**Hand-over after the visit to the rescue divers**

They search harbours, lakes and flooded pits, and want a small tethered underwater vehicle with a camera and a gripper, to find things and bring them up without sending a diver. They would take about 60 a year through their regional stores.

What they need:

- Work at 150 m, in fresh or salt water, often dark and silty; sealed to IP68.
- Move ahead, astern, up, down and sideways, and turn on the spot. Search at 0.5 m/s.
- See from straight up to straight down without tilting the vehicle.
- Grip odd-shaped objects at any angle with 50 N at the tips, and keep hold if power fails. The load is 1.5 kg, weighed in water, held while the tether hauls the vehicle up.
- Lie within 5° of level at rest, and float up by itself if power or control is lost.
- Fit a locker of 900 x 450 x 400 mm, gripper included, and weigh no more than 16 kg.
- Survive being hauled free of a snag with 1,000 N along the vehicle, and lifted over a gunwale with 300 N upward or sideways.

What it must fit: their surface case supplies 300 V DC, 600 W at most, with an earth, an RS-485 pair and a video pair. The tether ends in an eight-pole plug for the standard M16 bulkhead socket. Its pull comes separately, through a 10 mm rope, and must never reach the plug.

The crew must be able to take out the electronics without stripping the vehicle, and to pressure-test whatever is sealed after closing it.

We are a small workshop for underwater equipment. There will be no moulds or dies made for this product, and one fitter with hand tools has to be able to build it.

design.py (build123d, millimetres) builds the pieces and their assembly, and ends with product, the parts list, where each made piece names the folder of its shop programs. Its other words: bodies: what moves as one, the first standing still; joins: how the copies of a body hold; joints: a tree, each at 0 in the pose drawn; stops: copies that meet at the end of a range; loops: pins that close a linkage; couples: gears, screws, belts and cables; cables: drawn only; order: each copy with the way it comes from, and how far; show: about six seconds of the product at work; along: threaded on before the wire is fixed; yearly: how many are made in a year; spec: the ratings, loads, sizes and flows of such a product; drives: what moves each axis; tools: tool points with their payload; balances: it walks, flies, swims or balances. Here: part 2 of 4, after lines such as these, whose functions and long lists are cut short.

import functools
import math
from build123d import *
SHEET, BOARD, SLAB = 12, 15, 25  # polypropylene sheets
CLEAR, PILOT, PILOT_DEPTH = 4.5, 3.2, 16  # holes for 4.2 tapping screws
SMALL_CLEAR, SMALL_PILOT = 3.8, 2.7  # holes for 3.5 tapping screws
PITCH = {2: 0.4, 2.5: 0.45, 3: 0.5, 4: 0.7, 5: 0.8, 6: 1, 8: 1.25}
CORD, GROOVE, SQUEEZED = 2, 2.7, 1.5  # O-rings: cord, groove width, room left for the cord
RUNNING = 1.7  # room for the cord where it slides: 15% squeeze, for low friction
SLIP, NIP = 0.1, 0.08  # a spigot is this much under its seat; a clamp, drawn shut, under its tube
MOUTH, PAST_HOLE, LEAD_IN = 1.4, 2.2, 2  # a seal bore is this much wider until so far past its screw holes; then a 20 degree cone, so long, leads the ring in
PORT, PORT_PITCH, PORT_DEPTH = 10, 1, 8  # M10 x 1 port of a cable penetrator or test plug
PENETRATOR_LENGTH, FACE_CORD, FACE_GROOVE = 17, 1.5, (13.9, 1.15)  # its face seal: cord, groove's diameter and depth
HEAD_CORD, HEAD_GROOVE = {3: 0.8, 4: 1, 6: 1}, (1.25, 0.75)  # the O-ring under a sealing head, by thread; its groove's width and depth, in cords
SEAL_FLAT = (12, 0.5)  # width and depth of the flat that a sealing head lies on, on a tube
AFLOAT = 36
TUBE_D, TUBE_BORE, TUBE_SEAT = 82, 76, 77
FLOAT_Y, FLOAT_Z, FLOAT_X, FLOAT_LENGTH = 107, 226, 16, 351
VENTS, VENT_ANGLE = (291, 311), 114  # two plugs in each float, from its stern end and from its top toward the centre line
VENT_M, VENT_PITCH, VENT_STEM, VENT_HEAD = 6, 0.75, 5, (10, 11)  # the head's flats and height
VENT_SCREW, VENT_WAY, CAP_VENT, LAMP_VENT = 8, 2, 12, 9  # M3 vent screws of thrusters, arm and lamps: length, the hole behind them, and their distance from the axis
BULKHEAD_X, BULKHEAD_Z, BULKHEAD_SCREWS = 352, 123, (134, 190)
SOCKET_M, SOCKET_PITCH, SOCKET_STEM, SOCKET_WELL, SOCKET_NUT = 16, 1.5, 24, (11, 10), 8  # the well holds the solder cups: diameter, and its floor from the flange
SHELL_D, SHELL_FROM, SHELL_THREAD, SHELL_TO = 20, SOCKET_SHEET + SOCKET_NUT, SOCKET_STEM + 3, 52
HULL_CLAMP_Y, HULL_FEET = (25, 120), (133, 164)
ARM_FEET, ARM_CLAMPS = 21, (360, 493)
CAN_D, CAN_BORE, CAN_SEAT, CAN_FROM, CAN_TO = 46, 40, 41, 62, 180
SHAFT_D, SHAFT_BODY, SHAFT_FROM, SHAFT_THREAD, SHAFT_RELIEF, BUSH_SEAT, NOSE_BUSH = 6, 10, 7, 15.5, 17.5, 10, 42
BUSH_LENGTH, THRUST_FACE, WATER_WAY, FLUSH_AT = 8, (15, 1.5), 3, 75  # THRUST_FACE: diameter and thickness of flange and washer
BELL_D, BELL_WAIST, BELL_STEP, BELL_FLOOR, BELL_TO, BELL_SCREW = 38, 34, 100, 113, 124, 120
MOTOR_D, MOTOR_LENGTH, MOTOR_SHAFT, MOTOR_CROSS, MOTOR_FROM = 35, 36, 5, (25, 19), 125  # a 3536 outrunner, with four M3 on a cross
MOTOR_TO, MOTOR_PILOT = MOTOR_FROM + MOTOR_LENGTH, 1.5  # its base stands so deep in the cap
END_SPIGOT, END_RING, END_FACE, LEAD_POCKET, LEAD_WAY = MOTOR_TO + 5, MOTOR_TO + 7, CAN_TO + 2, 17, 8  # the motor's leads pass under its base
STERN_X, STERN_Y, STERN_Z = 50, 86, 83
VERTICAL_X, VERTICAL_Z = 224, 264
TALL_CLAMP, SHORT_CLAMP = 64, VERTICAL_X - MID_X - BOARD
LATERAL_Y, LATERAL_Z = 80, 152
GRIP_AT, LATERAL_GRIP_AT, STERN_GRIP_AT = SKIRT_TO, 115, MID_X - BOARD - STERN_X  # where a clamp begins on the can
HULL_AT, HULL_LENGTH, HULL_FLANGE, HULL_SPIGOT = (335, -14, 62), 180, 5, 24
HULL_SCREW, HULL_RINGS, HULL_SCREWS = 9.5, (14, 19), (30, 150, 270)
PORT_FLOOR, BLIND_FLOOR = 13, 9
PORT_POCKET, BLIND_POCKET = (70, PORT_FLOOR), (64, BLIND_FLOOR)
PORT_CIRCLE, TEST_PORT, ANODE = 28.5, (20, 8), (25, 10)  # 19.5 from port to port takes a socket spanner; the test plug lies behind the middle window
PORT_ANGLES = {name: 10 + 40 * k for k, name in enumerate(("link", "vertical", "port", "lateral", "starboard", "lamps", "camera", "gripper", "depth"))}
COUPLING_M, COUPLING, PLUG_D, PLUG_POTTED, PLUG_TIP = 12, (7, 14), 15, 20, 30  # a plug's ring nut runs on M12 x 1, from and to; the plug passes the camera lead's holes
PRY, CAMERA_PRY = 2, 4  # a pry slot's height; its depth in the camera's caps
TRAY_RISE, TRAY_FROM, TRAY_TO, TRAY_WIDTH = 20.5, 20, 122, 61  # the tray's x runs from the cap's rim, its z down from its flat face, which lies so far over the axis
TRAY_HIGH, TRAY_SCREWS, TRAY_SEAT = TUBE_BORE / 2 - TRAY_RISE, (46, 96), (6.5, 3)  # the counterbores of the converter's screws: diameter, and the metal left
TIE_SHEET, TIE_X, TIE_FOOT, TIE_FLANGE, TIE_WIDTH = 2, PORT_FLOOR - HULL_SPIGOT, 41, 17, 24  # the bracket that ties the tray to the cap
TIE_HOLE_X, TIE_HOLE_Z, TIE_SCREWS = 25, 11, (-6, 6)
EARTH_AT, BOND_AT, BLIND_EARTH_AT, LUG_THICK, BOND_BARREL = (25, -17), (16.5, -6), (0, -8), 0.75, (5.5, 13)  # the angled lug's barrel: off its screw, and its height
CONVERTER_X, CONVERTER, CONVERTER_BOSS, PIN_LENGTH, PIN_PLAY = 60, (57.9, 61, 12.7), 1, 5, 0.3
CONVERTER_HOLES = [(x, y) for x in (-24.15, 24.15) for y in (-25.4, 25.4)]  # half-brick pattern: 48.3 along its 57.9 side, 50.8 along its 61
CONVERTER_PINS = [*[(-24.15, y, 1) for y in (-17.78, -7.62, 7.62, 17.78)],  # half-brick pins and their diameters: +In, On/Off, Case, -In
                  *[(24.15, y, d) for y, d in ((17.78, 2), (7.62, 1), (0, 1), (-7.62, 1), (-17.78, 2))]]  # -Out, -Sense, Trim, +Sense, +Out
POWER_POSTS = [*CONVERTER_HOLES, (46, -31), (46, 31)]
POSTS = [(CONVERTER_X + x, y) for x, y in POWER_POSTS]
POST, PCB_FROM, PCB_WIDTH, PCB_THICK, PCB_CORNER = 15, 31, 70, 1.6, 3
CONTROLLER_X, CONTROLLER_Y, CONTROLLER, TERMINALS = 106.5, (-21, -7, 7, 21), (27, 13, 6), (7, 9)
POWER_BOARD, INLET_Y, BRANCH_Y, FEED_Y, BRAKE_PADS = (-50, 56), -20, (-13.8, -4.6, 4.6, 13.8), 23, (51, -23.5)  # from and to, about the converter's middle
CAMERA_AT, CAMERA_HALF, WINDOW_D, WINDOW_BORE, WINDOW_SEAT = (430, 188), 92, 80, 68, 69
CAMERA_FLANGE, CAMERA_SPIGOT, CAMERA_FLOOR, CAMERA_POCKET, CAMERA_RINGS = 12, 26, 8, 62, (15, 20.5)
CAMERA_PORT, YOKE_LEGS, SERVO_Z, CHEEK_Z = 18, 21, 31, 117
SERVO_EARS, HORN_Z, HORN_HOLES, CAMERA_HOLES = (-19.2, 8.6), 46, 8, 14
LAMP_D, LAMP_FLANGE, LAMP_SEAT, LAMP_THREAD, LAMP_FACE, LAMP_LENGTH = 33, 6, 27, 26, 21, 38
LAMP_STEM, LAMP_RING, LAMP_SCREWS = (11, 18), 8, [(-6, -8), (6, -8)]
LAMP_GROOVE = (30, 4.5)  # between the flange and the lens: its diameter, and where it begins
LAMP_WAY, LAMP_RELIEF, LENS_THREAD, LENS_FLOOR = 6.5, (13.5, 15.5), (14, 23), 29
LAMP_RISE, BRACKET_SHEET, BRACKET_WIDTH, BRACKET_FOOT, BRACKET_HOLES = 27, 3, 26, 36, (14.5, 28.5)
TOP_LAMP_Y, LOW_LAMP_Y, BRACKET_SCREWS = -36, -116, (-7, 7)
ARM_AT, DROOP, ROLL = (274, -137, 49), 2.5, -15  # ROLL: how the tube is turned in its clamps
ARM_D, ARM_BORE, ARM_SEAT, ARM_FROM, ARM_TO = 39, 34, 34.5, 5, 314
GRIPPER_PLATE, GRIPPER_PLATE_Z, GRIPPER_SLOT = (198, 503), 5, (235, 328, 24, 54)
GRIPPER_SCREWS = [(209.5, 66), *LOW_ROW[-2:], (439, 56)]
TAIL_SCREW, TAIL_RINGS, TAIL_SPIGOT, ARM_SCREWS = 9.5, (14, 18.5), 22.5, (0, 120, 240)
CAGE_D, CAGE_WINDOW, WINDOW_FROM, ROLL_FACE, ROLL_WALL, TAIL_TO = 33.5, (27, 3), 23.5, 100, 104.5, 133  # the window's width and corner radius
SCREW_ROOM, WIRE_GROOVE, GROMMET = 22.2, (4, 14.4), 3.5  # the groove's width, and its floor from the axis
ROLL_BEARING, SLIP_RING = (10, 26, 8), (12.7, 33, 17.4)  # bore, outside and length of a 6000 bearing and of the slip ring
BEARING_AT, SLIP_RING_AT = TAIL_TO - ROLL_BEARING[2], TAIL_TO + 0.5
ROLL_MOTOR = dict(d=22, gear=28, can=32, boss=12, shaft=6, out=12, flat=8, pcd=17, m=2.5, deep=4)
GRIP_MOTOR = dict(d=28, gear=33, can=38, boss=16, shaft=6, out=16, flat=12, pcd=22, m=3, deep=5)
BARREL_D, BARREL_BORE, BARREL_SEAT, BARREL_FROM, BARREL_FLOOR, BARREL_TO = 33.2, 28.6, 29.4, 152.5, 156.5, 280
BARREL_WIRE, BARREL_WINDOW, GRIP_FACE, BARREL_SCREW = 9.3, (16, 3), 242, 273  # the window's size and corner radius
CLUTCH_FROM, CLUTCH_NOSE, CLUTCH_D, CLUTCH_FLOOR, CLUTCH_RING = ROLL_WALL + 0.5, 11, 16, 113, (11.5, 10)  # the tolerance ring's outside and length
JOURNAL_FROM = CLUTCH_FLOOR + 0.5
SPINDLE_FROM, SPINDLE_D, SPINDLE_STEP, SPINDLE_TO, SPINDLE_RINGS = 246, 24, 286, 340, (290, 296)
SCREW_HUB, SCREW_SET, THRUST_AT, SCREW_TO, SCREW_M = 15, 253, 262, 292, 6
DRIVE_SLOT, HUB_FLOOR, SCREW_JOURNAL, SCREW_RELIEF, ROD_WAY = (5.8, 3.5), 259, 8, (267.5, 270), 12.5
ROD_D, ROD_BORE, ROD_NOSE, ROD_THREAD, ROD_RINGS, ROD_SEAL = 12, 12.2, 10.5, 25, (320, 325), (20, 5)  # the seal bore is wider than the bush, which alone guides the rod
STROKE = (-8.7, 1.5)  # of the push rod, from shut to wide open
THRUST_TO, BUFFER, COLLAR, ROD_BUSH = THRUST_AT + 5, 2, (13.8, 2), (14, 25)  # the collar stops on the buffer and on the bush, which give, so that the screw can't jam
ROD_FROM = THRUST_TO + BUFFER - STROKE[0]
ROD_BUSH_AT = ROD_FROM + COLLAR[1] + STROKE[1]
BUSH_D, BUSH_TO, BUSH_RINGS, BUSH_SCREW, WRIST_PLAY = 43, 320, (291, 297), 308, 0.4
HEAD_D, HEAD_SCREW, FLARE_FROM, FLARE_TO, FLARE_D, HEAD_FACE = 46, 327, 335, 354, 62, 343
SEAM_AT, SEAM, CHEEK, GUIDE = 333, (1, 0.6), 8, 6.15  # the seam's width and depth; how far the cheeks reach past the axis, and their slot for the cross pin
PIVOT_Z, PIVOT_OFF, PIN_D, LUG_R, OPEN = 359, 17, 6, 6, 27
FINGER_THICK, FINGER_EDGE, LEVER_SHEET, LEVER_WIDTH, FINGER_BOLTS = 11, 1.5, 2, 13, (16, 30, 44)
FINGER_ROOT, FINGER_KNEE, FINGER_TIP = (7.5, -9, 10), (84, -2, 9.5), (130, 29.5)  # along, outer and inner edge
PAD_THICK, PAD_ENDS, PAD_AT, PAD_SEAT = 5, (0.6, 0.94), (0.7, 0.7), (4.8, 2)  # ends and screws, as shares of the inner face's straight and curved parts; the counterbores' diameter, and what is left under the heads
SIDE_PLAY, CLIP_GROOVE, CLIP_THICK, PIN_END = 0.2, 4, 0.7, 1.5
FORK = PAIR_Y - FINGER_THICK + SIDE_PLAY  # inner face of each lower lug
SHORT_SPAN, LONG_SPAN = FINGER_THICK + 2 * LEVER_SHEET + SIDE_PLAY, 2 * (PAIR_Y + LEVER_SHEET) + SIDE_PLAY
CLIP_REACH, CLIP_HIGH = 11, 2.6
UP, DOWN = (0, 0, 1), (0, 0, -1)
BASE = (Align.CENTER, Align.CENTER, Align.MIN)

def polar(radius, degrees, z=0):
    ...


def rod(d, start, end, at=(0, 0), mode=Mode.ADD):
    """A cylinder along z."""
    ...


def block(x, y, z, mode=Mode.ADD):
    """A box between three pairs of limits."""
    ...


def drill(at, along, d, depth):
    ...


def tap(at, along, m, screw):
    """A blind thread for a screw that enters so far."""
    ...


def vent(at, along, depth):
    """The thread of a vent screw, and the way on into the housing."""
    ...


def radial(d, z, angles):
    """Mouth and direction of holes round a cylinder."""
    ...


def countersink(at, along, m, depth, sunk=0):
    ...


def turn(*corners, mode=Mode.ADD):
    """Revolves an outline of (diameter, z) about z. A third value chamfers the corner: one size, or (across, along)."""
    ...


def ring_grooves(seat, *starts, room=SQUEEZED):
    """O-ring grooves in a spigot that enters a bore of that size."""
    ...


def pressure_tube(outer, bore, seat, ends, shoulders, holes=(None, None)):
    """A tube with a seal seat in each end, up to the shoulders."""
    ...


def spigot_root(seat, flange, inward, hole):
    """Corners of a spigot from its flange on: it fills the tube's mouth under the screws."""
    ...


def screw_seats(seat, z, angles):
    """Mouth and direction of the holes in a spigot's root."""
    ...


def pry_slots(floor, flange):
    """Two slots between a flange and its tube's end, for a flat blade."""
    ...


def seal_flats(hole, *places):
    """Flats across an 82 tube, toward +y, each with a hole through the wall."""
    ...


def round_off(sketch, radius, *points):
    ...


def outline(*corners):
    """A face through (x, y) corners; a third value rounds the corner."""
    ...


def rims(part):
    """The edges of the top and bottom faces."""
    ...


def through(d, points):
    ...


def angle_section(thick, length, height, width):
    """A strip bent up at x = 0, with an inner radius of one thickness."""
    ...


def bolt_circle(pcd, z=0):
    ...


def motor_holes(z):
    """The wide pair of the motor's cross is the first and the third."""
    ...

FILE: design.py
# ---- Electronics hull


def make_hull_tube():
    seat = HULL_SPIGOT + 1
    with BuildPart() as tube:
        pressure_tube(TUBE_D, TUBE_BORE, TUBE_SEAT, (HULL_FLANGE, HULL_LENGTH - HULL_FLANGE), (seat, HULL_LENGTH - seat), (HULL_SCREW, HULL_LENGTH - HULL_SCREW))
        for at, along in radial(TUBE_D, HULL_SCREW, HULL_SCREWS) + radial(TUBE_D, HULL_LENGTH - HULL_SCREW, HULL_SCREWS):
            drill(at, along, 3.2, 4)
        seal_flats(4.2, *[HULL_SPIGOT + x for x in TRAY_SCREWS])
    return tube.part


def end_cap(outer, seat, flange, spigot, rings, pocket, hole=None):
    """A cap with a flange and its O-ring grooves. pocket: its diameter and floor."""
    root = spigot_root(seat, flange, 1, hole) if hole else [(seat - SLIP, flange)]
    turn((0, 0), (outer, 0, 0.8), (outer, flange), *root, (seat - SLIP, spigot, 0.5), (pocket[0], spigot, 0.5), (*pocket, 1), (0, pocket[1]))
    ring_grooves(seat, *rings)


HULL_PRY = (TUBE_SEAT + MOUTH) / 2  # the slots' floor, from the axis
HULL_PORTS = {name: polar(PORT_CIRCLE, angle)[:2] for name, angle in PORT_ANGLES.items()}


@functools.cache
def hull_cap_blank(pocket):
    with BuildPart() as cap:
        end_cap(TUBE_D, TUBE_SEAT, HULL_FLANGE, HULL_SPIGOT, HULL_RINGS, pocket, HULL_SCREW)
    return cap.part


def hull_cap(pocket):
    add(hull_cap_blank(pocket))
    pry_slots(HULL_PRY, HULL_FLANGE)
    for at, along in screw_seats(TUBE_SEAT, HULL_SCREW, HULL_SCREWS):
        tap(at, along, 3, 3.7)


def make_penetrator_cap():
    """Carries nine sockets, the anode and the tray, so the hull is wired, shut and tested on the bench."""
    with BuildPart() as cap:
        hull_cap(PORT_POCKET)
        through(PORT, HULL_PORTS.values())
        tap((0, 0, 0), UP, 5, 6)
        for x in TIE_SCREWS:
            tap((x, TRAY_RISE - TIE_HOLE_Z, PORT_FLOOR), DOWN, 4, 6)
    return cap.part


def make_blind_cap():
    with BuildPart() as cap:
        hull_cap(BLIND_POCKET)
        drill((-TEST_PORT[0], TEST_PORT[1], 0), UP, PORT, BLIND_FLOOR)
        tap((*BLIND_EARTH_AT, BLIND_FLOOR), DOWN, 3, 5)
    return cap.part


def make_board_tray():
    """A segment of the bore. Two screws draw it against the tube's bare wall, on heat paste: the 60 W of the converter and the controllers reach the water at 0.2 K/W."""
    counterbore, left = TRAY_SEAT
    with BuildPart() as tray:
        with BuildSketch(Plane.YZ.offset(TRAY_FROM)):
            with Locations((0, TRAY_RISE)):
                Circle(TUBE_BORE / 2)
            Rectangle(TRAY_WIDTH, TUBE_BORE, align=(Align.CENTER, Align.MAX), mode=Mode.INTERSECT)
        extrude(amount=TRAY_TO - TRAY_FROM)
        for at in POSTS[:4]:
            drill((*at, 0), DOWN, 3.4, left)
            drill((*at, -left), DOWN, counterbore, TRAY_HIGH)
        for x in TRAY_SCREWS:
            tap((x, 0, -TRAY_HIGH), UP, 4, 7.5)
        for y in TIE_SCREWS:
            tap((TIE_HOLE_X, y, 0), DOWN, 4, 6)
        tap((*EARTH_AT, 0), DOWN, 3, 5)
        tap((TRAY_TO, *BOND_AT), (-1, 0, 0), 3, 5)
    return tray.part


def make_tray_bracket():
    """Holds the tray while it is wired and the tube slides on, and earths the cap; it gives, so that the tray can seat."""
    with BuildPart() as bracket:
        angle_section(TIE_SHEET, TIE_FOOT, TIE_FLANGE, TIE_WIDTH)
        fillet(bracket.edges().filter_by(Axis.X).group_by(Axis.Z)[-1] + bracket.edges().filter_by(Axis.Z).group_by(Axis.X)[-1], 3)
        for y in TIE_SCREWS:
            drill((0, y, TIE_HOLE_Z), (1, 0, 0), CLEAR, TIE_SHEET)
        through(CLEAR, [(TIE_HOLE_X - TIE_X, y) for y in TIE_SCREWS])
    return bracket.part


def circuit_board(start, end, posts):
    with BuildSketch() as face, Locations(((start + end) / 2, 0)):
        RectangleRounded(end - start, PCB_WIDTH, PCB_CORNER)
    extrude(face.sketch, PCB_THICK)
    through(3.2, posts)


def make_power_board():
    """Lies on the converter, soldered to its nine pins, near the hull's axis: its 300 V parts keep 9 mm and more from the tube."""
    with BuildPart() as board:
        circuit_board(*POWER_BOARD, POWER_POSTS)
        for *at, d in CONVERTER_PINS:
            through(d + PIN_PLAY, [at])
        through(3, [(POWER_BOARD[0] + 4.6, INLET_Y)])  # for the inlet's peg
    return board.part


def make_control_board():
    with BuildPart() as board:
        circuit_board(PCB_FROM, TRAY_TO, POSTS)
    return board.part


# ---- Camera housing and lamps


def make_camera_tube():
    long, seat = 2 * CAMERA_HALF, CAMERA_SPIGOT + 1
    with BuildPart() as tube:
        pressure_tube(WINDOW_D, WINDOW_BORE, WINDOW_SEAT, (CAMERA_FLANGE, long - CAMERA_FLANGE), (seat, long - seat))
    return tube.part


@functools.cache
def camera_cap_blank():
    with BuildPart() as cap:
        end_cap(WINDOW_D, WINDOW_SEAT, CAMERA_FLANGE, CAMERA_SPIGOT, CAMERA_RINGS, (CAMERA_POCKET, CAMERA_FLOOR))
    return cap.part


def make_camera_cap():
    with BuildPart() as cap:
        add(camera_cap_blank())
        pry_slots(WINDOW_D / 2 - CAMERA_PRY, CAMERA_FLANGE)
        drill((CAMERA_PORT, 0, 0), UP, PORT, CAMERA_FLOOR)
        drill((-CAMERA_PORT, 0, 0), UP, 6, 4)
        for side in (1, -1):
            tap((0, side * YOKE_LEGS, CAMERA_FLOOR), DOWN, 3, 4)
    return cap.part


def make_camera_yoke():
    """Two legs on the cap, the servo's deck, a spine behind the camera and the far cheek; x points forward."""
    deck, spine, top = SERVO_Z - 4, (-28, -24), CHEEK_Z + 5
    with BuildPart() as yoke:
        extrude(Plane.XY.offset(deck) * outline((-26, -9), (-5, -26, 2), (5, -26, 2), (13, -6, 2), (13, 6, 2), (5, 26, 2), (-5, 26, 2), (-26, 9)), 4)
        block(spine, (-8, 8), (CAMERA_SPIGOT + 1, top))
        block((spine[0], 0), (-5, 5), (CHEEK_Z, top))
        rod(10, CHEEK_Z, top)
        for side in (1, -1):
            rod(9.6, CAMERA_FLOOR, deck, (0, side * YOKE_LEGS))
            drill((0, side * YOKE_LEGS, SERVO_Z), DOWN, 6.2, SERVO_Z - CAMERA_FLOOR - 4)
            drill((0, side * YOKE_LEGS, CAMERA_FLOOR), UP, 3.4, 4)
        block((-17, 6.4), (-6.4, 6.4), (deck, SERVO_Z), Mode.SUBTRACT)  # window for the servo's case
        for x in SERVO_EARS:
            drill((x, 0, deck), UP, 1.6, 4)
        drill((SERVO_EARS[0], 0, CHEEK_Z), UP, 5.5, 5)  # way for the driver
        drill((0, 0, CHEEK_Z), UP, 4.25, 5)
    return yoke.part


CAMERA_POSTS = [(y, CAMERA_HALF + z) for y in (-CAMERA_HOLES, CAMERA_HOLES) for z in (-CAMERA_HOLES, CAMERA_HOLES)]


def make_camera_cradle():
    back, end = (-11, -8), CHEEK_Z - 0.5
    with BuildPart() as cradle:
        block(back, (-17, 17), (HORN_Z, end))
        fillet(cradle.edges().filter_by(Axis.X), 4)
        block((back[0], 5), (-12, 12), (HORN_Z, HORN_Z + 3))
        block((back[0], 0), (-4.5, 4.5), (end - 4, end))
        rod(9, end - 4, end)
        for y, z in CAMERA_POSTS:
            with Locations(Plane((back[1], y, z), z_dir=(1, 0, 0))):
                Cylinder(2.6, 4, align=BASE)
            drill((back[0], y, z), (1, 0, 0), 1.6, 7)
        for side in (1, -1):
            drill((0, side * HORN_HOLES, HORN_Z), UP, 2.4, 3)
        drill((0, 0, end), DOWN, 4.1, 4)
    return cradle.part


def make_lamp_body():
    stem, relief = LAMP_STEM, LAMP_RELIEF
    with BuildPart() as body:
        turn((LAMP_WAY, -stem[1]), (stem[0], -stem[1], 0.5), (stem[0], 0), (LAMP_D, 0, 0.8), (LAMP_D, LAMP_GROOVE[1], 0.5), LAMP_GROOVE, (LAMP_GROOVE[0], LAMP_FLANGE),
             (LAMP_SEAT - SLIP, LAMP_FLANGE), (LAMP_SEAT - SLIP, relief[0]),
             (LAMP_THREAD - 1.6, relief[0]), (LAMP_THREAD - 1.6, relief[1]), (LAMP_THREAD, relief[1]), (LAMP_THREAD, LAMP_FACE, 0.7), (LAMP_WAY, LAMP_FACE))
        ring_grooves(LAMP_SEAT, LAMP_RING)
        for at in LAMP_SCREWS:
            tap((*at, 0), UP, 3, 5)
        vent((0, LAMP_VENT, 0), UP, LAMP_FACE - 1)
        block((-1, 1), (0, LAMP_VENT + 2.5), (LAMP_FACE - 1.5, LAMP_FACE + 1), Mode.SUBTRACT)  # lets the air past the LED module
    return body.part


def make_lamp_lens():
    with BuildPart() as lens:
        turn((LAMP_SEAT, LAMP_FLANGE, (MOUTH / 2, LEAD_IN)), (LAMP_D, LAMP_FLANGE, 0.5), (LAMP_D, LAMP_LENGTH, 1.5), (0, LAMP_LENGTH), (0, LENS_FLOOR), (LAMP_THREAD - 1, LENS_FLOOR),
             (LAMP_THREAD - 1, LENS_THREAD[1]), (LAMP_THREAD, LENS_THREAD[1]), (LAMP_THREAD, LENS_THREAD[0]), (LAMP_SEAT, LENS_THREAD[0]))
    return lens.part


def make_lamp_bracket():
    half = BRACKET_WIDTH / 2
    with BuildPart() as bracket:
        angle_section(BRACKET_SHEET, BRACKET_FOOT, LAMP_RISE + half, BRACKET_WIDTH)
        fillet(bracket.edges().filter_by(Axis.X).group_by(Axis.Z)[-1], half - 1)
        fillet(bracket.edges().filter_by(Axis.Z).group_by(Axis.X)[-1], 3)
        drill((0, 0, LAMP_RISE), (1, 0, 0), LAMP_STEM[0] + 0.5, BRACKET_SHEET)
        block((-1, BRACKET_SHEET + 1), (-3.2, 3.2), (LAMP_RISE, LAMP_RISE + half + 1), Mode.SUBTRACT)  # room for the vent screw's head
        for y, z in LAMP_SCREWS:
            drill((0, y, LAMP_RISE + z), (1, 0, 0), 3.4, BRACKET_SHEET)
        through(SMALL_CLEAR, [(x, y) for x in BRACKET_HOLES for y in BRACKET_SCREWS])  # one pair for standing, one for hanging
    return bracket.part


# ---- Gripper


def arm_height(x):
    return ARM_AT[2] - (x - ARM_AT[0]) * math.tan(math.radians(DROOP))


ARM_HOLES = [(x + side * ARM_FEET * math.sin(math.radians(DROOP)), arm_height(x) + side * ARM_FEET * math.cos(math.radians(DROOP))) for x in ARM_CLAMPS for side in (1, -1)]
ARM_COUNTERBORE = 4


def make_gripper_plate():
    (aft, fore), (x0, x1, z0, z1) = GRIPPER_PLATE, GRIPPER_SLOT
    with BuildPart() as plate:
        with BuildSketch() as face:
            add(outline((aft, GRIPPER_PLATE_Z, 5), (fore, GRIPPER_PLATE_Z, 3), (fore + 2, arm_height(fore) + 29, 3), (aft, arm_height(aft) + 27, 5)))
            add(outline((x0, z0, 8), (x1, z0, 8), (x1, z1, 8), (x0, z1 + 4, 8)), mode=Mode.SUBTRACT)
        extrude(face.sketch, SHEET)
        through(PILOT, GRIPPER_SCREWS)
        through(CLEAR, ARM_HOLES)
        for at in ARM_HOLES[:2]:  # the aft pair lies behind the side plate
            drill((*at, SHEET), DOWN, 9, ARM_COUNTERBORE)
    return plate.part


def make_arm_tube():
    with BuildPart() as tube:
        pressure_tube(ARM_D, ARM_BORE, ARM_SEAT, (ARM_FROM, ARM_TO), (TAIL_SPIGOT + 1, SPINDLE_STEP - 1), (TAIL_SCREW, BUSH_SCREW))
        for at, along in radial(ARM_D, TAIL_SCREW, ARM_SCREWS) + radial(ARM_D, BUSH_SCREW, ARM_SCREWS):
            countersink(at, along, 2.5, 4)
    return tube.part


@functools.cache
def tail_blank():
    d, pilot, seat = ARM_SEAT - SLIP, ROLL_MOTOR["boss"] + 0.1, ROLL_BEARING[1] + 0.01
    with BuildPart() as tail:
        turn((PORT, 0), (ARM_D, 0, 1), (ARM_D, ARM_FROM), *spigot_root(ARM_SEAT, ARM_FROM, 1, TAIL_SCREW), (d, TAIL_SPIGOT), (CAGE_D, TAIL_SPIGOT + 1.2), (CAGE_D, TAIL_TO, 0.5),
             (seat, TAIL_TO, 0.5), (seat, BEARING_AT), (SCREW_ROOM, BEARING_AT), (SCREW_ROOM, ROLL_WALL), (pilot, ROLL_WALL), (pilot, ROLL_FACE - 2), (0, ROLL_FACE - 2), (0, WINDOW_FROM + 2),
             (PORT - PORT_PITCH, WINDOW_FROM + 2), (PORT - PORT_PITCH, PORT_DEPTH + 2), (PORT, PORT_DEPTH + 2))
        ring_grooves(ARM_SEAT, *TAIL_RINGS)
    return tail.part


def make_arm_tail():
    """The arm's end cap and the roll motor's cage. Its two struts carry the bearing that takes the water's 680 N on the spindle."""
    (wide, corner), (groove, floor) = CAGE_WINDOW, WIRE_GROOVE
    with BuildPart() as tail:
        add(tail_blank())
        with BuildSketch(Plane.XZ):
            with Locations((0, (WINDOW_FROM + ROLL_FACE) / 2)):
                RectangleRounded(wide, ROLL_FACE - WINDOW_FROM, corner)
        extrude(amount=ARM_D, both=True, mode=Mode.SUBTRACT)
        for side in (1, -1):  # one for the slip ring's leads, one for its tab
            block((-groove / 2, groove / 2), (side * floor, side * ARM_D), (ROLL_FACE - 1, TAIL_TO), Mode.SUBTRACT)
        for at in bolt_circle(ROLL_MOTOR["pcd"], ROLL_WALL):
            drill(at, DOWN, 2.7, ROLL_WALL - ROLL_FACE)
        for at, along in screw_seats(ARM_SEAT, TAIL_SCREW, ARM_SCREWS):
            tap(at, along, 2.5, 4.4)
        vent((0, CAP_VENT, 0), UP, WINDOW_FROM + 1)
    return tail.part


def d_bore():
    """Slides on the roll motor's shaft and its flat."""
    bore = ROLL_MOTOR["shaft"] + 0.06
    with BuildSketch() as face:
        Circle(bore / 2)
        with Locations((bore / 2 - 0.5, 0)):
            Rectangle(bore, bore, align=(Align.MIN, Align.CENTER), mode=Mode.SUBTRACT)
    return face.sketch


@functools.cache
def clutch_blank():
    (seat, long), pilot, nose = CLUTCH_RING, ROLL_MOTOR["shaft"] - 1.2, CLUTCH_FROM + 3
    end = CLUTCH_FLOOR + long + 1
    with BuildPart() as hub:
        turn((pilot, CLUTCH_FROM, (1, math.tan(math.radians(60)))), (CLUTCH_NOSE, CLUTCH_FROM, 0.4), (CLUTCH_NOSE, nose), (CLUTCH_D, nose, 0.4), (CLUTCH_D, end, 0.4), (seat, end, (0.3, 0.5)), (seat, CLUTCH_FLOOR), (pilot, CLUTCH_FLOOR))
    return hub.part


def make_clutch_hub():
    """Turns the barrel through a tolerance ring, which slips at 2.2 N m. It slides on the shaft, so a pull on the fingers ends on the nose bush."""
    with BuildPart() as hub:
        add(clutch_blank())
        extrude(Plane.XY.offset(CLUTCH_FROM) * d_bore(), CLUTCH_FLOOR - CLUTCH_FROM, mode=Mode.SUBTRACT)
    return hub.part


@functools.cache
def barrel_blank():
    journal, neck = ROLL_BEARING[0], SLIP_RING[0] - 0.06
    with BuildPart() as barrel:
        turn((0, JOURNAL_FROM), (journal, JOURNAL_FROM, (0.4, 1)), (journal, TAIL_TO), (neck, TAIL_TO, 0.2), (neck, BARREL_FROM), (BARREL_D, BARREL_FROM, 0.8), (BARREL_D, BARREL_TO, 0.3),
             (BARREL_SEAT, BARREL_TO, 0.4), (BARREL_SEAT, GRIP_FACE), (BARREL_BORE, GRIP_FACE), (BARREL_BORE, BARREL_FLOOR), (0, BARREL_FLOOR))
    return barrel.part


WINDOW_AT = BARREL_FLOOR + 1 + BARREL_WINDOW[0] / 2


def make_wrist_barrel():
    """The slip ring's leads are put on the grip motor's tags through the two windows."""
    size, corner = BARREL_WINDOW
    with BuildPart() as barrel:
        add(barrel_blank())
        with BuildSketch(Plane.YZ):
            with Locations((0, WINDOW_AT)):
                RectangleRounded(size, size, corner)
        extrude(amount=BARREL_D, both=True, mode=Mode.SUBTRACT)
        for side in (1, -1):
            drill((side * BARREL_WIRE, 0, BARREL_FROM), UP, GROMMET, BARREL_FLOOR - BARREL_FROM)
        for at, along in radial(BARREL_D, BARREL_SCREW, ARM_SCREWS):
            countersink(at, along, 2.5, 4)
    return barrel.part


def make_motor_plate():
    d, bore = BARREL_SEAT - SLIP, GRIP_MOTOR["boss"] + 0.1
    with BuildPart() as plate:
        turn((bore, GRIP_FACE), (d, GRIP_FACE, 0.2), (d, SPINDLE_FROM, 0.2), (bore, SPINDLE_FROM))
        for at in bolt_circle(GRIP_MOTOR["pcd"], GRIP_FACE):
            drill(at, UP, 3.2, SPINDLE_FROM - GRIP_FACE)
    return plate.part


@functools.cache
def spindle_blank():
    d, journal, bore, seal = BARREL_SEAT - SLIP, SPINDLE_D - 0.06, ROD_BORE, SPINDLE_TO - ROD_SEAL[1] - 1
    bush_end = ROD_BUSH_AT + ROD_BUSH[1]
    with BuildPart() as spindle:
        turn((16.1, SPINDLE_FROM, 0.4), (d, SPINDLE_FROM, 0.4), (d, SPINDLE_STEP, 0.3), (journal, SPINDLE_STEP), (journal, SPINDLE_TO, 0.5), (ROD_SEAL[0], SPINDLE_TO, 0.4), (ROD_SEAL[0], seal),
             (bore, seal, 0.2), (bore, bush_end, (0.2, 0.6)), (ROD_BUSH[0], bush_end), (ROD_BUSH[0], THRUST_TO, 0.2), (16.1, THRUST_TO))
        ring_grooves(SPINDLE_D, *SPINDLE_RINGS, room=RUNNING)
    return spindle.part


def make_wrist_spindle():
    with BuildPart() as spindle:
        add(spindle_blank())
        with Locations((0, 0, SPINDLE_FROM)):
            for angle in (45, 135):
                Box(BARREL_D, DRIVE_SLOT[0], 2 * DRIVE_SLOT[1], rotation=(0, 0, angle), mode=Mode.SUBTRACT)  # the motor's screw heads drive in these slots
        for at, along in radial(BARREL_SEAT - SLIP, BARREL_SCREW, ARM_SCREWS):
            tap(at, along, 2.5, 4.1)
        for at, along in radial(SPINDLE_D - 0.06, HEAD_SCREW, (90, 270)):
            drill(at, along, 4.4, 2)
    return spindle.part


def make_nose_bush():
    d, start = ARM_SEAT - SLIP, SPINDLE_STEP + WRIST_PLAY
    with BuildPart() as bush:
        turn((SPINDLE_D + 0.04, start, 0.4), (d, start, 0.5), *spigot_root(ARM_SEAT, ARM_TO, -1, BUSH_SCREW)[::-1], (BUSH_D, ARM_TO, 0.5), (BUSH_D, BUSH_TO, 0.5), (SPINDLE_D + 0.04, BUSH_TO, 0.4))
        ring_grooves(ARM_SEAT, *BUSH_RINGS)
        for at, along in screw_seats(ARM_SEAT, BUSH_SCREW, ARM_SCREWS):
            drill(at, along, 2.5, 8)
    return bush.part


def make_lead_screw():
    """At 0.6 N m it pulls 870 N."""
    start, bore, journal, relief = GRIP_FACE + 3.7, GRIP_MOTOR["shaft"] + 0.02, SCREW_JOURNAL - 0.02, SCREW_RELIEF
    d, root = SCREW_M - 0.02, SCREW_M - 1.4
    with BuildPart() as screw:
        turn((bore, start), (SCREW_HUB, start, 0.4), (SCREW_HUB, THRUST_AT, 0.3), (journal, THRUST_AT), (journal, relief[0]), (root, relief[0]), (root, relief[1]), (d, relief[1]),
             (d, SCREW_TO, 0.7), (0, SCREW_TO), (0, HUB_FLOOR), (bore, HUB_FLOOR))
        drill(*radial(SCREW_HUB, SCREW_SET, [0])[0], 3, SCREW_HUB / 2)
    return screw.part


def make_push_rod():
    d, end, core, (collar, thick) = ROD_D - 0.03, PIVOT_Z + 7, SCREW_M - PITCH[SCREW_M], COLLAR
    with BuildPart() as push:
        turn((SCREW_M, ROD_FROM), (collar, ROD_FROM, 0.2), (collar, ROD_FROM + thick), (d, ROD_FROM + thick), (d, PIVOT_Z - 10), (ROD_NOSE, PIVOT_Z - 8), (ROD_NOSE, end, 1), (0, end),
             (0, ROD_FROM + ROD_THREAD + 2), (core, ROD_FROM + ROD_THREAD + 2), (core, ROD_FROM + ROD_THREAD), (SCREW_M, ROD_FROM + ROD_THREAD))
        ring_grooves(ROD_BORE, *ROD_RINGS, room=RUNNING)
        drill((0, d / 2, PIVOT_Z), (0, -1, 0), PIN_D + 0.1, d)
    return push.part

@functools.cache
def head_blank():
    start, end, (wide, deep) = BUSH_TO + WRIST_PLAY, PIVOT_Z + LUG_R, SEAM
    seam = [(HEAD_D, SEAM_AT), (HEAD_D - 2 * deep, SEAM_AT), (HEAD_D - 2 * deep, SEAM_AT + wide), (HEAD_D, SEAM_AT + wide)]
    with BuildPart() as head:
        turn((SPINDLE_D, start, 0.4), (HEAD_D, start, 1), *seam, (HEAD_D, FLARE_FROM), (FLARE_D, FLARE_TO), (FLARE_D, end), (ROD_WAY, end), (ROD_WAY, SPINDLE_TO), (SPINDLE_D, SPINDLE_TO))
    return head.part


def head_outline():
    """Round under the single finger, square under the pair."""
    with BuildSketch() as face:
        Circle(HEAD_D / 2)
        Rectangle(HEAD_D / 2, HEAD_D, align=(Align.MAX, Align.CENTER))
    return face.sketch


GUIDE_FLOOR = PIVOT_Z + STROKE[0] - PIN_D / 2 - 1


def make_gripper_head():
    """A lug for the single finger and two cheeks for the pair. The cross pin runs in the cheeks' slots, which keep the rod from turning."""
    with BuildPart() as head:
        add(head_blank())
        extrude(Pos(0, 0, BUSH_TO) * head_outline(), FLARE_D, mode=Mode.INTERSECT)
        with BuildSketch(Plane.XY.offset(HEAD_FACE)):
            Rectangle(FLARE_D, FLARE_D)
            with Locations((PIVOT_OFF + 1, 0)):
                Rectangle(2 * LUG_R + 2, FINGER_THICK - 2 * SIDE_PLAY, mode=Mode.SUBTRACT)
            with Locations(*[(CHEEK, side * (FORK + HEAD_D / 4)) for side in (1, -1)]):
                Rectangle(HEAD_D, HEAD_D / 2, align=(Align.MAX, Align.CENTER), mode=Mode.SUBTRACT)
        extrude(amount=FLARE_D, mode=Mode.SUBTRACT)
        with BuildSketch(Plane.XZ):
            with Locations((0, PIVOT_Z)):
                Rectangle(FLARE_D, FLARE_D, align=(Align.CENTER, Align.MIN))
                with Locations((PIVOT_OFF, 0), (-PIVOT_OFF, 0)):
                    Circle(LUG_R, mode=Mode.SUBTRACT)
                with Locations((CHEEK, 0)):
                    Rectangle(CHEEK + PIVOT_OFF, LUG_R, align=(Align.MAX, Align.MIN), mode=Mode.SUBTRACT)
            with Locations((0, GUIDE_FLOOR)):
                Rectangle(GUIDE, FLARE_D, align=(Align.CENTER, Align.MIN))
        extrude(amount=FLARE_D, both=True, mode=Mode.SUBTRACT)
        for side in (1, -1):
            drill((side * PIVOT_OFF, HEAD_D / 2, PIVOT_Z), (0, -1, 0), PIN_D + 0.1, HEAD_D)
        for at, along in radial(HEAD_D, HEAD_SCREW, (90, 270)):
            drill(at, along, 4, 13)
    return head.part


def off_face(edge, share):
    """A point of an edge, and the way off it toward the other fingers."""
    ahead = edge % share
    return edge @ share, Vector(-ahead.Y, ahead.X)


# The two parts of a finger's inner face
STRAIGHT = Edge.make_line((FINGER_ROOT[0], FINGER_ROOT[2], 0), (FINGER_KNEE[0], FINGER_KNEE[2], 0))
CURVED = Edge.make_tangent_arc(STRAIGHT @ 1, STRAIGHT % 1, (FINGER_TIP[0] - 1.5, FINGER_TIP[1] + 2, 0))
PAD_SCREWS = [(at + (0, 0, FINGER_THICK / 2), out) for at, out in (off_face(STRAIGHT, PAD_AT[0]), off_face(CURVED, PAD_AT[1]))]


def make_finger_pad():
    """Printed to the curve of the finger's inner face; its screws' heads lie sunk, clear of what is held."""
    (start, end), (bore, left) = PAD_ENDS, PAD_SEAT
    with BuildPart() as pad:
        with BuildSketch() as side:
            with BuildLine():
                ends = []
                for rise in (0, PAD_THICK):
                    root, knee, tip = [at + out * rise for at, out in (off_face(STRAIGHT, start), off_face(STRAIGHT, 1), off_face(CURVED, end))]
                    Line(root, knee)
                    TangentArc(knee, tip, tangent=STRAIGHT % 1)
                    ends.append((root, tip))
                for pair in zip(*ends):
                    Line(*pair)
            make_face()
        extrude(side.sketch, FINGER_THICK)
        for at, out in PAD_SCREWS:
            drill(at, out, 2.3, PAD_THICK)
            drill(at + out * left, out, bore, PAD_THICK)
    return pad.part


def make_finger():
    """x runs from the pivot along the lever, y toward the other fingers."""
    (root, root_out, root_in), (knee, knee_out, knee_in), (x, y) = FINGER_ROOT, FINGER_KNEE, FINGER_TIP
    with BuildPart() as finger:
        with BuildSketch() as side:
            with BuildLine():
                back = Line((root, root_out), (knee, knee_out))
                outer = TangentArc(back @ 1, (x + 3.5, y), tangent=back % 1)
                face = Line((root, root_in), (knee, knee_in))
                inner = TangentArc(face @ 1, (x - 1.5, y + 2), tangent=face % 1)
                Line(outer @ 1, inner @ 1)
                Line(back @ 0, face @ 0)
            make_face()
            round_off(side, 2, (root, root_out), (root, root_in), (x + 3.5, y), (x - 1.5, y + 2))
        extrude(side.sketch, FINGER_THICK)
        fillet(rims(finger), FINGER_EDGE)
        for at, out in PAD_SCREWS:
            drill(at + out, out * -1, 1.6, 6)
        through(3.2, [(x, 0) for x in FINGER_BOLTS])
    return finger.part


def make_finger_lever():
    """One on each side of every finger."""
    leg, reach = 90 + OPEN, PIVOT_OFF / math.cos(math.radians(OPEN)) + 0.3
    with BuildPart() as lever:
        with BuildSketch() as side:
            SlotCenterPoint((FINGER_BOLTS[-1] / 2, 0), (0, 0), LEVER_WIDTH)
            SlotCenterPoint(polar(reach / 2, leg)[:2], (0, 0), LEVER_WIDTH)
            round_off(side, 2, polar(LEVER_WIDTH / 2 / math.sin(math.radians(leg / 2)), leg / 2)[:2])
            SlotCenterPoint(polar((PIVOT_OFF - 0.3 + reach) / 2, leg)[:2], polar(reach, leg)[:2], PIN_D + 0.2, mode=Mode.SUBTRACT)
        extrude(side.sketch, LEVER_SHEET)
        through(PIN_D + 0.2, [(0, 0)])
        through(3.2, [(x, 0) for x in FINGER_BOLTS])
    return lever.part


def clip_pin(span):
    end = span / 2 + CLIP_THICK + 0.05 + PIN_END
    with BuildPart() as pin:
        turn((0, -end), (PIN_D, -end, 0.4), (PIN_D, end, 0.4), (0, end))
        for side in (1, -1):
            turn(*[(d, side * z) for d, z in ((CLIP_GROOVE, span / 2), (7, span / 2), (7, end - PIN_END), (CLIP_GROOVE, end - PIN_END))], mode=Mode.SUBTRACT)  # for DIN 6799 clips
    return pin.part


def make_short_pin():
    return clip_pin(SHORT_SPAN)


def make_long_pin():
    return clip_pin(LONG_SPAN)


# ---- Bought parts


def hexagon(flats, start, end, mode=Mode.ADD):
    with BuildSketch(Plane.XY.offset(start)) as face:
        RegularPolygon(flats / 2, 6, major_radius=False)
    extrude(face.sketch, end - start, mode=mode)


@functools.cache
def tapping_screw(d, length):
    head, high = 1.9 * d, 0.83 * d
    with BuildPart() as screw:
        turn((0, -length), (0.2 * d, -length), (d, 0.8 * d - length), (d, 0), (head, 0), (head, high), (0, high))
        fillet(screw.edges().group_by(Axis.Z)[-1], 0.6 * high)
        with Locations((0, 0, high)):
            for angle in (0, 90):
                Box(d, 0.22 * d, high, rotation=(0, 0, angle), mode=Mode.SUBTRACT)
    return screw.part


@functools.cache
def screw(kind, d, length):
    """Socket screws: "cap" ISO 4762, "button" ISO 7380, "sunk" ISO 10642, "set" ISO 4026."""
    tip = [(0, -length), (d, -length, 0.12 * d)]
    head, top, key = {"cap": ([(d, 0), (1.5 * d + 1, 0), (1.5 * d + 1, d, 0.08 * d)], d, 0.8 * d),
                      "button": ([(d, 0), (1.9 * d, 0), (1.9 * d, 0.1 * d), (1.55 * d, 0.35 * d), (0.85 * d, 0.55 * d)], 0.55 * d, 0.62 * d),
                      "sunk": ([(d, -0.62 * d), (2.24 * d, 0)], 0, 0.62 * d), "set": ([(d, 0)], 0, 0.5 * d)}[kind]
    with BuildPart() as part:
        turn(*tip, *head, (0, top))
        hexagon(key, top - 0.42 * d, top, Mode.SUBTRACT)
    return part.part


@functools.cache
def nut(d, flats, high, collar=0):
    with BuildPart() as part:
        hexagon(flats, 0, high)
        turn((d, 0), (flats, 0), (1.2 * flats, 0.06 * flats), (1.2 * flats, high - 0.06 * flats), (flats, high), (d, high), mode=Mode.INTERSECT)
        if collar:
            turn((d, high), (0.94 * flats, high), (0.94 * flats, high + collar, 0.4), (d, high + collar))
    return part.part


@functools.cache
def ring(bore, outer, high):
    with BuildPart() as part:
        turn((bore, 0), (outer, 0), (outer, high), (bore, high))
    return part.part


@functools.cache
def o_ring(seat):
    with BuildPart() as part:
        Torus((groove_root(seat) + CORD) / 2, CORD / 2)
    return part.part


def groove_root(seat):
    return seat - 2 * (RUNNING if seat in (SPINDLE_D, ROD_BORE) else SQUEEZED)


def ring_bore(seat):
    """The stock size that its groove stretches by 1.5 to 4%, so that it can't stand proud."""
    step = 1 if seat > 30 else 0.5
    return step * math.floor(0.985 * groove_root(seat) / step)


@functools.cache
def dowel(d, length):
    with BuildPart() as part:
        turn((0, 0), (d, 0, 0.1 * d), (d, length, 0.1 * d), (0, length))
    return part.part


def make_carbon_bush():
    """Three grooves lead water along its bore and across its flange."""
    flange, thick = THRUST_FACE
    with BuildPart() as part:
        turn((SHAFT_D, thick), (flange, thick), (flange, 0), (BUSH_SEAT, 0), (BUSH_SEAT, thick - BUSH_LENGTH, 0.3), (SHAFT_D, thick - BUSH_LENGTH))
        with PolarLocations(SHAFT_D / 2, 3):
            Box(1.4, 1.5, 2 * BUSH_LENGTH, mode=Mode.SUBTRACT)
            with Locations((flange / 4, 0, thick)):
                Box(flange / 2, 1.5, 1.2, mode=Mode.SUBTRACT)
    return part.part


def make_e_clip():
    with BuildPart() as clip:
        turn((CLIP_GROOVE, 0), (9, 0), (9, CLIP_THICK), (CLIP_GROOVE, CLIP_THICK))
        extrude(outline((0, 1.6), (0, -1.6), (1.4, -1.6), (5, -2.4), (5, 2.4), (1.4, 1.6)), CLIP_THICK, mode=Mode.SUBTRACT)
    return clip.part


def port_plug(top, stem=PORT_DEPTH):
    """The threaded stem of a penetrator or plug, and the groove of its face seal."""
    turn((0, -stem), (PORT, -stem, 0.6), (PORT, top), (0, top))
    turn((PORT, 0), (FACE_GROOVE[0], 0), FACE_GROOVE, (PORT, FACE_GROOVE[1]), mode=Mode.SUBTRACT)


def make_penetrator():
    with BuildPart() as part:
        hexagon(15, 0, 5)
        turn((0, 5), (12, 5), (12, 12), (9, PENETRATOR_LENGTH), (0, PENETRATOR_LENGTH))
        port_plug(5)
        through(6, [(0, 0)])
    return part.part


def make_hull_socket():
    start, end = COUPLING
    with BuildPart() as socket:
        hexagon(15, 0, 5)
        turn((0, 5), (COUPLING_M, 5), (COUPLING_M, end, 0.6), (0, end))
        port_plug(5, PORT_FLOOR)
        rod(8, start - 1, end, mode=Mode.SUBTRACT)
        block((3, 4.5), (-0.7, 0.7), (start - 1, end))  # its key
    return socket.part


@functools.cache
def cable_plug(cable):
    start, end = COUPLING
    with BuildPart() as plug:
        turn((0, start), (7.9, start, 0.4), (7.9, end), (COUPLING_M, end), (COUPLING_M, start), (PLUG_D, start, 0.4), (PLUG_D, end + 4, 0.6), (11, end + 4), (11, PLUG_TIP - 5), (cable + 2, PLUG_TIP),
             (cable, PLUG_TIP), (cable, PLUG_POTTED), (0, PLUG_POTTED))
        block((2.9, 4.5), (-0.8, 0.8), (start, end), Mode.SUBTRACT)
        for k in range(8):
            rod(3, start, end + 4, polar(PLUG_D / 2 + 1, 45 * k)[:2], Mode.SUBTRACT)
    return plug.part


def head_groove(m):
    wide, deep = [HEAD_CORD[m] * k for k in HEAD_GROOVE]
    turn((m, 0), (m + 2 * wide, 0), (m + 2 * wide, deep), (m, deep), mode=Mode.SUBTRACT)


@functools.cache
def sealing_screw(kind, m, length):
    plain = screw(kind, m, length)
    with BuildPart() as part:
        add(plain)
        head_groove(m)
    return part.part


@functools.cache
def head_seal(m):
    cord = HEAD_CORD[m]
    with BuildPart() as part:
        Torus((m + cord) / 2, cord / 2)
    return part.part


def make_vent_plug():
    flats, high = VENT_HEAD
    with BuildPart() as plug:
        hexagon(flats, 0, 6)
        turn((0, -VENT_STEM), (VENT_M, -VENT_STEM, 0.5), (VENT_M, 0), (flats - 1, 0), (flats - 1, high, 2), (0, high))
        head_groove(VENT_M)
    return plug.part


def make_face_seal():
    with BuildPart() as part:
        Torus((PORT + FACE_CORD) / 2, FACE_CORD / 2)
    return part.part


def make_test_plug():
    with BuildPart() as part:
        turn((0, 0), (16, 0), (16, 4, 0.8), (0, 4))
        port_plug(4)
        hexagon(5, 0.5, 4, Mode.SUBTRACT)
    return part.part


def make_motor_stator():
    with BuildPart() as stator:
        turn((8, MOTOR_TO), (MOTOR_D - 1, MOTOR_TO, 0.5), (MOTOR_D - 1, MOTOR_TO - 5.5), (11, MOTOR_TO - 5.5), (11, MOTOR_TO - 7), (28, MOTOR_TO - 7), (28, MOTOR_FROM + 4), (11, MOTOR_FROM + 4),
             (11, MOTOR_FROM + 2.6), (MOTOR_SHAFT + 0.04, MOTOR_FROM + 2.6), (MOTOR_SHAFT + 0.04, MOTOR_TO - 4), (8, MOTOR_TO - 4))
        block((MOTOR_D / 2 - 2, CAN_BORE / 2 - 0.8), (-3.2, 3.2), (MOTOR_TO - 5.5, MOTOR_TO - 3.5))  # where its leads come out
        for at in motor_holes(MOTOR_TO):
            drill(at, DOWN, 3, 5.5)
    return stator.part


def make_motor_rotor():
    with BuildPart() as rotor:
        turn((0, BELL_FLOOR + 0.5), (MOTOR_SHAFT, BELL_FLOOR + 0.5, 0.3), (MOTOR_SHAFT, BELL_TO), (9, BELL_TO), (9, MOTOR_FROM), (MOTOR_D, MOTOR_FROM, 1), (MOTOR_D, MOTOR_TO - 6), (28.8, MOTOR_TO - 6),
             (28.8, MOTOR_FROM + 2.5), (MOTOR_SHAFT, MOTOR_FROM + 2.5), (MOTOR_SHAFT, MOTOR_TO - 3.9), (7, MOTOR_TO - 3.9), (7, MOTOR_TO - 3.2), (0, MOTOR_TO - 3.2))
        block((MOTOR_SHAFT / 2 - 0.5, MOTOR_SHAFT), (-3, 3), (BELL_FLOOR, BELL_TO - 1), Mode.SUBTRACT)
    return rotor.part


def gear_motor(d, gear, can, boss, shaft, pcd, m, deep, **_):
    with BuildPart() as case:
        turn((shaft + 0.1, 2), (boss, 2), (boss, 0), (d, 0, 0.4), (d, -gear), (d - 0.3, -gear), (d - 0.3, -gear - can, 0.8), (8, -gear - can), (8, -gear - can - 2), (0, -gear - can - 2), (0, -5), (shaft + 0.1, -5))
        for side in (1, -1):
            block((side * d / 3 - 0.25, side * d / 3 + 0.25), (-1.2, 1.2), (-gear - can - 4, -gear - can))
        for at in bolt_circle(pcd):
            drill(at, DOWN, m, deep)
    return case.part


def gear_motor_shaft(shaft, out, flat, **_):
    with BuildPart() as part:
        turn((0, -5), (shaft, -5), (shaft, out, 0.4), (0, out))
        block((shaft / 2 - 0.5, shaft), (-shaft, shaft), (out - flat, out), Mode.SUBTRACT)
    return part.part


def make_thrust_race(shaft_side):
    """F8-16M: the shaft washer with its caged balls, or the housing washer."""
    with BuildPart() as race:
        if shaft_side:
            turn((8, 0), (15.8, 0), (15.8, 1.4), (14.5, 1.4), (14.5, 3.6), (9.5, 3.6), (9.5, 1.4), (8, 1.4))
        else:
            turn((8.2, 3.6), (16, 3.6), (16, 5), (8.2, 5))
    return race.part


def make_bearing_ring(inner):
    """6000: the inner ring, or the outer one with its balls and shields."""
    bore, outside, wide = ROLL_BEARING
    small, large = (bore, 14.8) if inner else (14.9, outside)
    with BuildPart() as race:
        turn((small, 0, 0.3), (large, 0, 0.3), (large, wide, 0.3), (small, wide, 0.3))
    return race.part


def make_slip_ring_stator():
    (_, outside, long), (groove, floor) = SLIP_RING, WIRE_GROOVE
    with BuildPart() as stator:
        turn((22.2, 0), (outside, 0, 0.3), (outside, long, 0.3), (22.2, long))
        block((-groove / 2 + 0.1, groove / 2 - 0.1), (-floor - 0.2, -floor - 1.6), (-6, 0))  # the tab that keeps it from turning
    return stator.part


def make_earth_lug():
    with BuildPart() as lug:
        rod(5.7, 0, LUG_THICK)
        block((0, 6), (-1.4, 1.4), (0, LUG_THICK))
        through(3.2, [(0, 0)])
        with Locations(Plane((5.2, 0, 2.2), z_dir=(1, 0, 0))):
            Cylinder(2.15, 10, align=BASE)
    return lug.part


def make_bond_lug():
    off, high = BOND_BARREL
    with BuildPart() as lug:
        rod(5.7, 0, LUG_THICK)
        block((0, off), (-1.4, 1.4), (0, LUG_THICK))
        block((off - LUG_THICK, off), (-1.4, 1.4), (0, high - 10))
        through(3.2, [(0, 0)])
        rod(4.3, high - 10, high, (off, 0))
    return lug.part


def make_rod_seal():
    (outer, high), middle = ROD_SEAL, (ROD_D + ROD_SEAL[0]) / 2
    with BuildPart() as seal:
        turn((ROD_D + 0.3, 0), (outer - 0.3, 0), (outer + 0.6, 0.8 * high), (outer - 1, high), (middle + 1.5, high), (middle, 0.55 * high), (middle - 1.5, high), (ROD_D + 1, high), (ROD_D - 0.7, 0.8 * high))
    return seal.part


def make_servo_case():
    with BuildPart() as case:
        block((-16.7, 6.1), (-6.1, 6.1), (-15.9, 6.8))
        block((-21.45, 10.85), (-6.1, 6.1), (0, 2.5))
        rod(11.6, 6.8, 10.8)
        rod(5.6, 6.8, 10.8, (-6.6, 0))
        drill((0, 0, 10.8), DOWN, 4.9, 3)
        through(2.3, [(x, 0) for x in SERVO_EARS])
    return case.part


def make_servo_output():
    top = HORN_Z - SERVO_Z
    with BuildPart() as output:
        rod(4.8, 7.8, 11.3)
        rod(7.2, 11.3, top)
        with BuildSketch(Plane.XY.offset(top - 3)):
            SlotOverall(2 * HORN_HOLES + 6, 6, rotation=90)
        extrude(amount=3)
        through(1.6, [(0, side * HORN_HOLES) for side in (1, -1)])
    return output.part


def make_camera_module():
    with BuildPart() as camera:
        block((-16, 16), (-16, 16), (0, 1.6))
        fillet(camera.edges().filter_by(Axis.Z), 1.5)
        block((-8, 8), (-8, 8), (1.6, 7))
        turn((0, 7), (14, 7), (14, 16), (12, 16), (12, 22), (15, 22), (15, 28, 0.5), (11, 28), (9, 26.5), (0, 27.5))
        through(2.3, [(x, y) for x in (-CAMERA_HOLES, CAMERA_HOLES) for y in (-CAMERA_HOLES, CAMERA_HOLES)])
    return camera.part


@functools.cache
def module(x, y, z):
    """A potted or sleeved electronic unit, standing on z = 0."""
    with BuildPart() as part:
        Box(x, y, z, align=BASE)
        fillet(part.edges().filter_by(Axis.Z), 1)
    return part.part


def make_converter():
    top = CONVERTER[2] + CONVERTER_BOSS
    with BuildPart() as part:
        add(module(*CONVERTER))
        for at in CONVERTER_HOLES:
            rod(6, CONVERTER[2], top, at)
        for *at, d in CONVERTER_PINS:
            rod(d, CONVERTER[2], CONVERTER[2] + PIN_LENGTH, at)
        through(3, CONVERTER_HOLES)
    return part.part


def make_speed_controller():
    """Its push-in terminals look toward +x: the motor's in the lower row, the supply's in the upper."""
    (long, wide, _), (deep, high) = CONTROLLER, TERMINALS
    with BuildPart() as part:
        add(module(*CONTROLLER))
        block((long / 2 - deep, long / 2), (1 - wide / 2, wide / 2 - 1), (0, high))
    return part.part


def make_standoff():
    with BuildPart() as post:
        hexagon(5.5, 0, POST)
        rod(3, -6, 0)
        drill((0, 0, POST), DOWN, 3, 6)
    return post.part


def make_spacer():
    with BuildPart() as post:
        hexagon(5.5, 0, POST)
        through(3, [(0, 0)])
    return post.part


def make_led_module():
    with BuildPart() as led:
        turn((5, 0), (20, 0), (20, 1.6), (5, 1.6))
        for angle in (0, 120, 240):
            with Locations(polar(6.3, angle, 1.6)):
                Box(5, 5, 0.8, align=BASE)
                Cone(2.2, 1, 2.6, align=BASE)
    return led.part


BOOT, SPLICE = 12, 58


def make_grommet():
    wall = BARREL_FLOOR - BARREL_FROM
    with BuildPart() as grommet:
        turn((2, -0.8), (4.8, -0.8, 0.3), (4.8, 0), (GROMMET, 0), (GROMMET, wall), (4.8, wall), (4.8, wall + 0.8, 0.3), (2, wall + 0.8))
    return grommet.part


def make_cable_boot():
    with BuildPart() as boot:
        turn((4, 8), (6.4, 8), (6.4, 0), (10, 0), (9, -BOOT / 2), (6, -BOOT), (4, -BOOT))
    return boot.part


def make_lamp_splice():
    with BuildPart() as splice:
        turn((4, 8), (6.4, 8), (6.4, 0), (10, 0), (9, -BOOT), (19, -BOOT - 4), (19, -BOOT - 20), (15, -BOOT - 22), (14, -SPLICE), (9, -SPLICE), (9, -SPLICE + 8), (4, -SPLICE + 14))
    return splice.part


def make_tether_socket():
    well, floor = SOCKET_WELL
    with BuildPart() as socket:
        turn((well, -SOCKET_STEM), (SOCKET_M, -SOCKET_STEM), (SOCKET_M, 0), (27, 0), (27, 5, 1), (24, 5), (24, 15), (22, 15), (22, 28, 1), (17, 28), (17, 12), (0, 12), (0, -floor), (well, -floor))
        for k in range(8):
            rod(2, 12, 24, polar(5, 45 * k)[:2])
    return socket.part


def make_socket_potting():
    """Bonds to the socket's well, to the back shell and to 40 mm of the link cable's jacket."""
    (well, floor), core = SOCKET_WELL, SOCKET_M - SOCKET_PITCH
    with BuildPart() as resin:
        turn((6, floor), (well, floor), (well, SOCKET_STEM), (SOCKET_M, SOCKET_STEM), (SOCKET_M, SHELL_THREAD), (core, SHELL_THREAD), (core, SHELL_TO), (6, SHELL_TO))
    return resin.part


def make_socket_cap():
    with BuildPart() as cap:
        turn((22, 15), (33, 15, 1), (33, 34, 2), (20, 34), (18, 44, 1.5), (0, 44), (0, 29), (22, 29))
        for k in range(10):
            rod(4, 17, 34, polar(17.5, 36 * k)[:2], Mode.SUBTRACT)
    return cap.part


def make_depth_probe():
    with BuildPart() as probe:
        turn((0, -11), (7, -11), (7, 0), (10.5, 0), (10.5, 24, 1), (3, 24), (3, 22), (0, 22))
    return probe.part


@functools.cache
def cable_clip(cable):
    """Nylon P-clip; the screw stands at the origin and the cable runs along y."""
    r = clip_axis(cable)
    with BuildPart() as clip:
        block((-CLIP_REACH, 5), (-5, 5), (0, CLIP_HIGH))
        with Locations((-CLIP_REACH, 0, r)):
            Cylinder(r, 10, rotation=(90, 0, 0))
            Cylinder(r - 1.2, 10, rotation=(90, 0, 0), mode=Mode.SUBTRACT)
        through(4, [(0, 0)])
    return clip.part


def clip_axis(cable):
    return cable / 2 + 1.4


# ---- Places


def frame(origin, z, x=None):
    return Location(Plane(origin, x_dir=x, z_dir=z))


def aboard(origin, z=UP, x=None):
    """A place in the vehicle's own sizes, which count from the side plates' lower edge."""
    return Pos(0, 0, AFLOAT) * frame(origin, z, x)


def across(x):
    """For a cross member: its x to port, its y up, its z forward from there."""
    return aboard((x, 0, 0), (1, 0, 0), (0, 1, 0))


def turned_across(x, thick):
    return aboard((x + thick, 0, 0), (-1, 0, 0), (0, -1, 0))


def lengthwise(y):
    """For a plate along the vehicle: its x forward, its y up, its z to starboard from there."""
    return aboard((0, y, 0), (0, -1, 0), (1, 0, 0))


def heads(d, z, angles):
    """Places of screws round a cylinder."""
    return [frame(at, Vector(along) * -1, UP) for at, along in radial(d, z, angles)]


def in_groove(m):
    return Pos(0, 0, HEAD_CORD[m] * HEAD_GROOVE[1] / 2)


def on_flats(*places):
    return [heads(TUBE_D - 2 * SEAL_FLAT[1], z, [90])[0] for z in places]


def rings(*starts):
    return [Pos(0, 0, z + GROOVE / 2) for z in starts]


def facing_back(z):
    return frame((0, 0, z), DOWN, (1, 0, 0))


SIDES = (1, -1)  # port, starboard
FORE, AFT, TO_PORT, TO_STARBOARD = (1, 0, 0), (-1, 0, 0), (0, 1, 0), (0, -1, 0)
THRUSTERS = [*[aboard((STERN_X, side * STERN_Y, STERN_Z), FORE, TO_PORT) for side in SIDES], aboard((VERTICAL_X, 0, VERTICAL_Z), DOWN, TO_PORT),
             aboard((BULKHEAD_X - TALL_CLAMP, LATERAL_Y, LATERAL_Z), TO_STARBOARD, UP)]
STATOR_HEADS = [t * Pos(at) for t in THRUSTERS for at in motor_holes(END_FACE)[::2]]
HANGERS = [THRUSTERS[0] * Pos(0, 0, STERN_GRIP_AT + BOARD) * Rot(0, 180, 0), THRUSTERS[1] * Pos(0, 0, STERN_GRIP_AT)]
VERTICAL_CLAMP, LATERAL_CLAMP = THRUSTERS[2] * Pos(0, 0, GRIP_AT), THRUSTERS[3] * Pos(0, 0, LATERAL_GRIP_AT)
FLOATS = [aboard((FLOAT_X, side * FLOAT_Y, FLOAT_Z), FORE, UP) for side in SIDES]
FLOAT_TUBES = [place * Rot(0, 0, side * VENT_ANGLE - 90) for place, side in zip(FLOATS, SIDES)]
VENT_PLUGS = [tube * head for tube in FLOAT_TUBES for head in on_flats(*VENTS)]
FLOAT_ENDS = [tube * end for tube in FLOATS for end in (Location(), facing_back(FLOAT_LENGTH))]
HULL = aboard(HULL_AT, TO_PORT, AFT)
HULL_ENDS = [HULL, HULL * Pos(0, 0, HULL_LENGTH) * Rot(0, 180, 0)]
HULL_CLAMPS = [HULL * Pos(0, 0, y - HULL_AT[1]) for y in HULL_CLAMP_Y]
HULL_STRAPS = [place * Rot(0, 0, 180) for place in HULL_CLAMPS]
HULL_HEADS = [end * place for end in HULL_ENDS for place in heads(TUBE_D, HULL_SCREW, HULL_SCREWS)]
TRAY = HULL * frame((0, TRAY_RISE, HULL_SPIGOT), (0, -1, 0), UP)
TRAY_HEADS = [HULL * head for head in on_flats(*[HULL_SPIGOT + x for x in TRAY_SCREWS])]
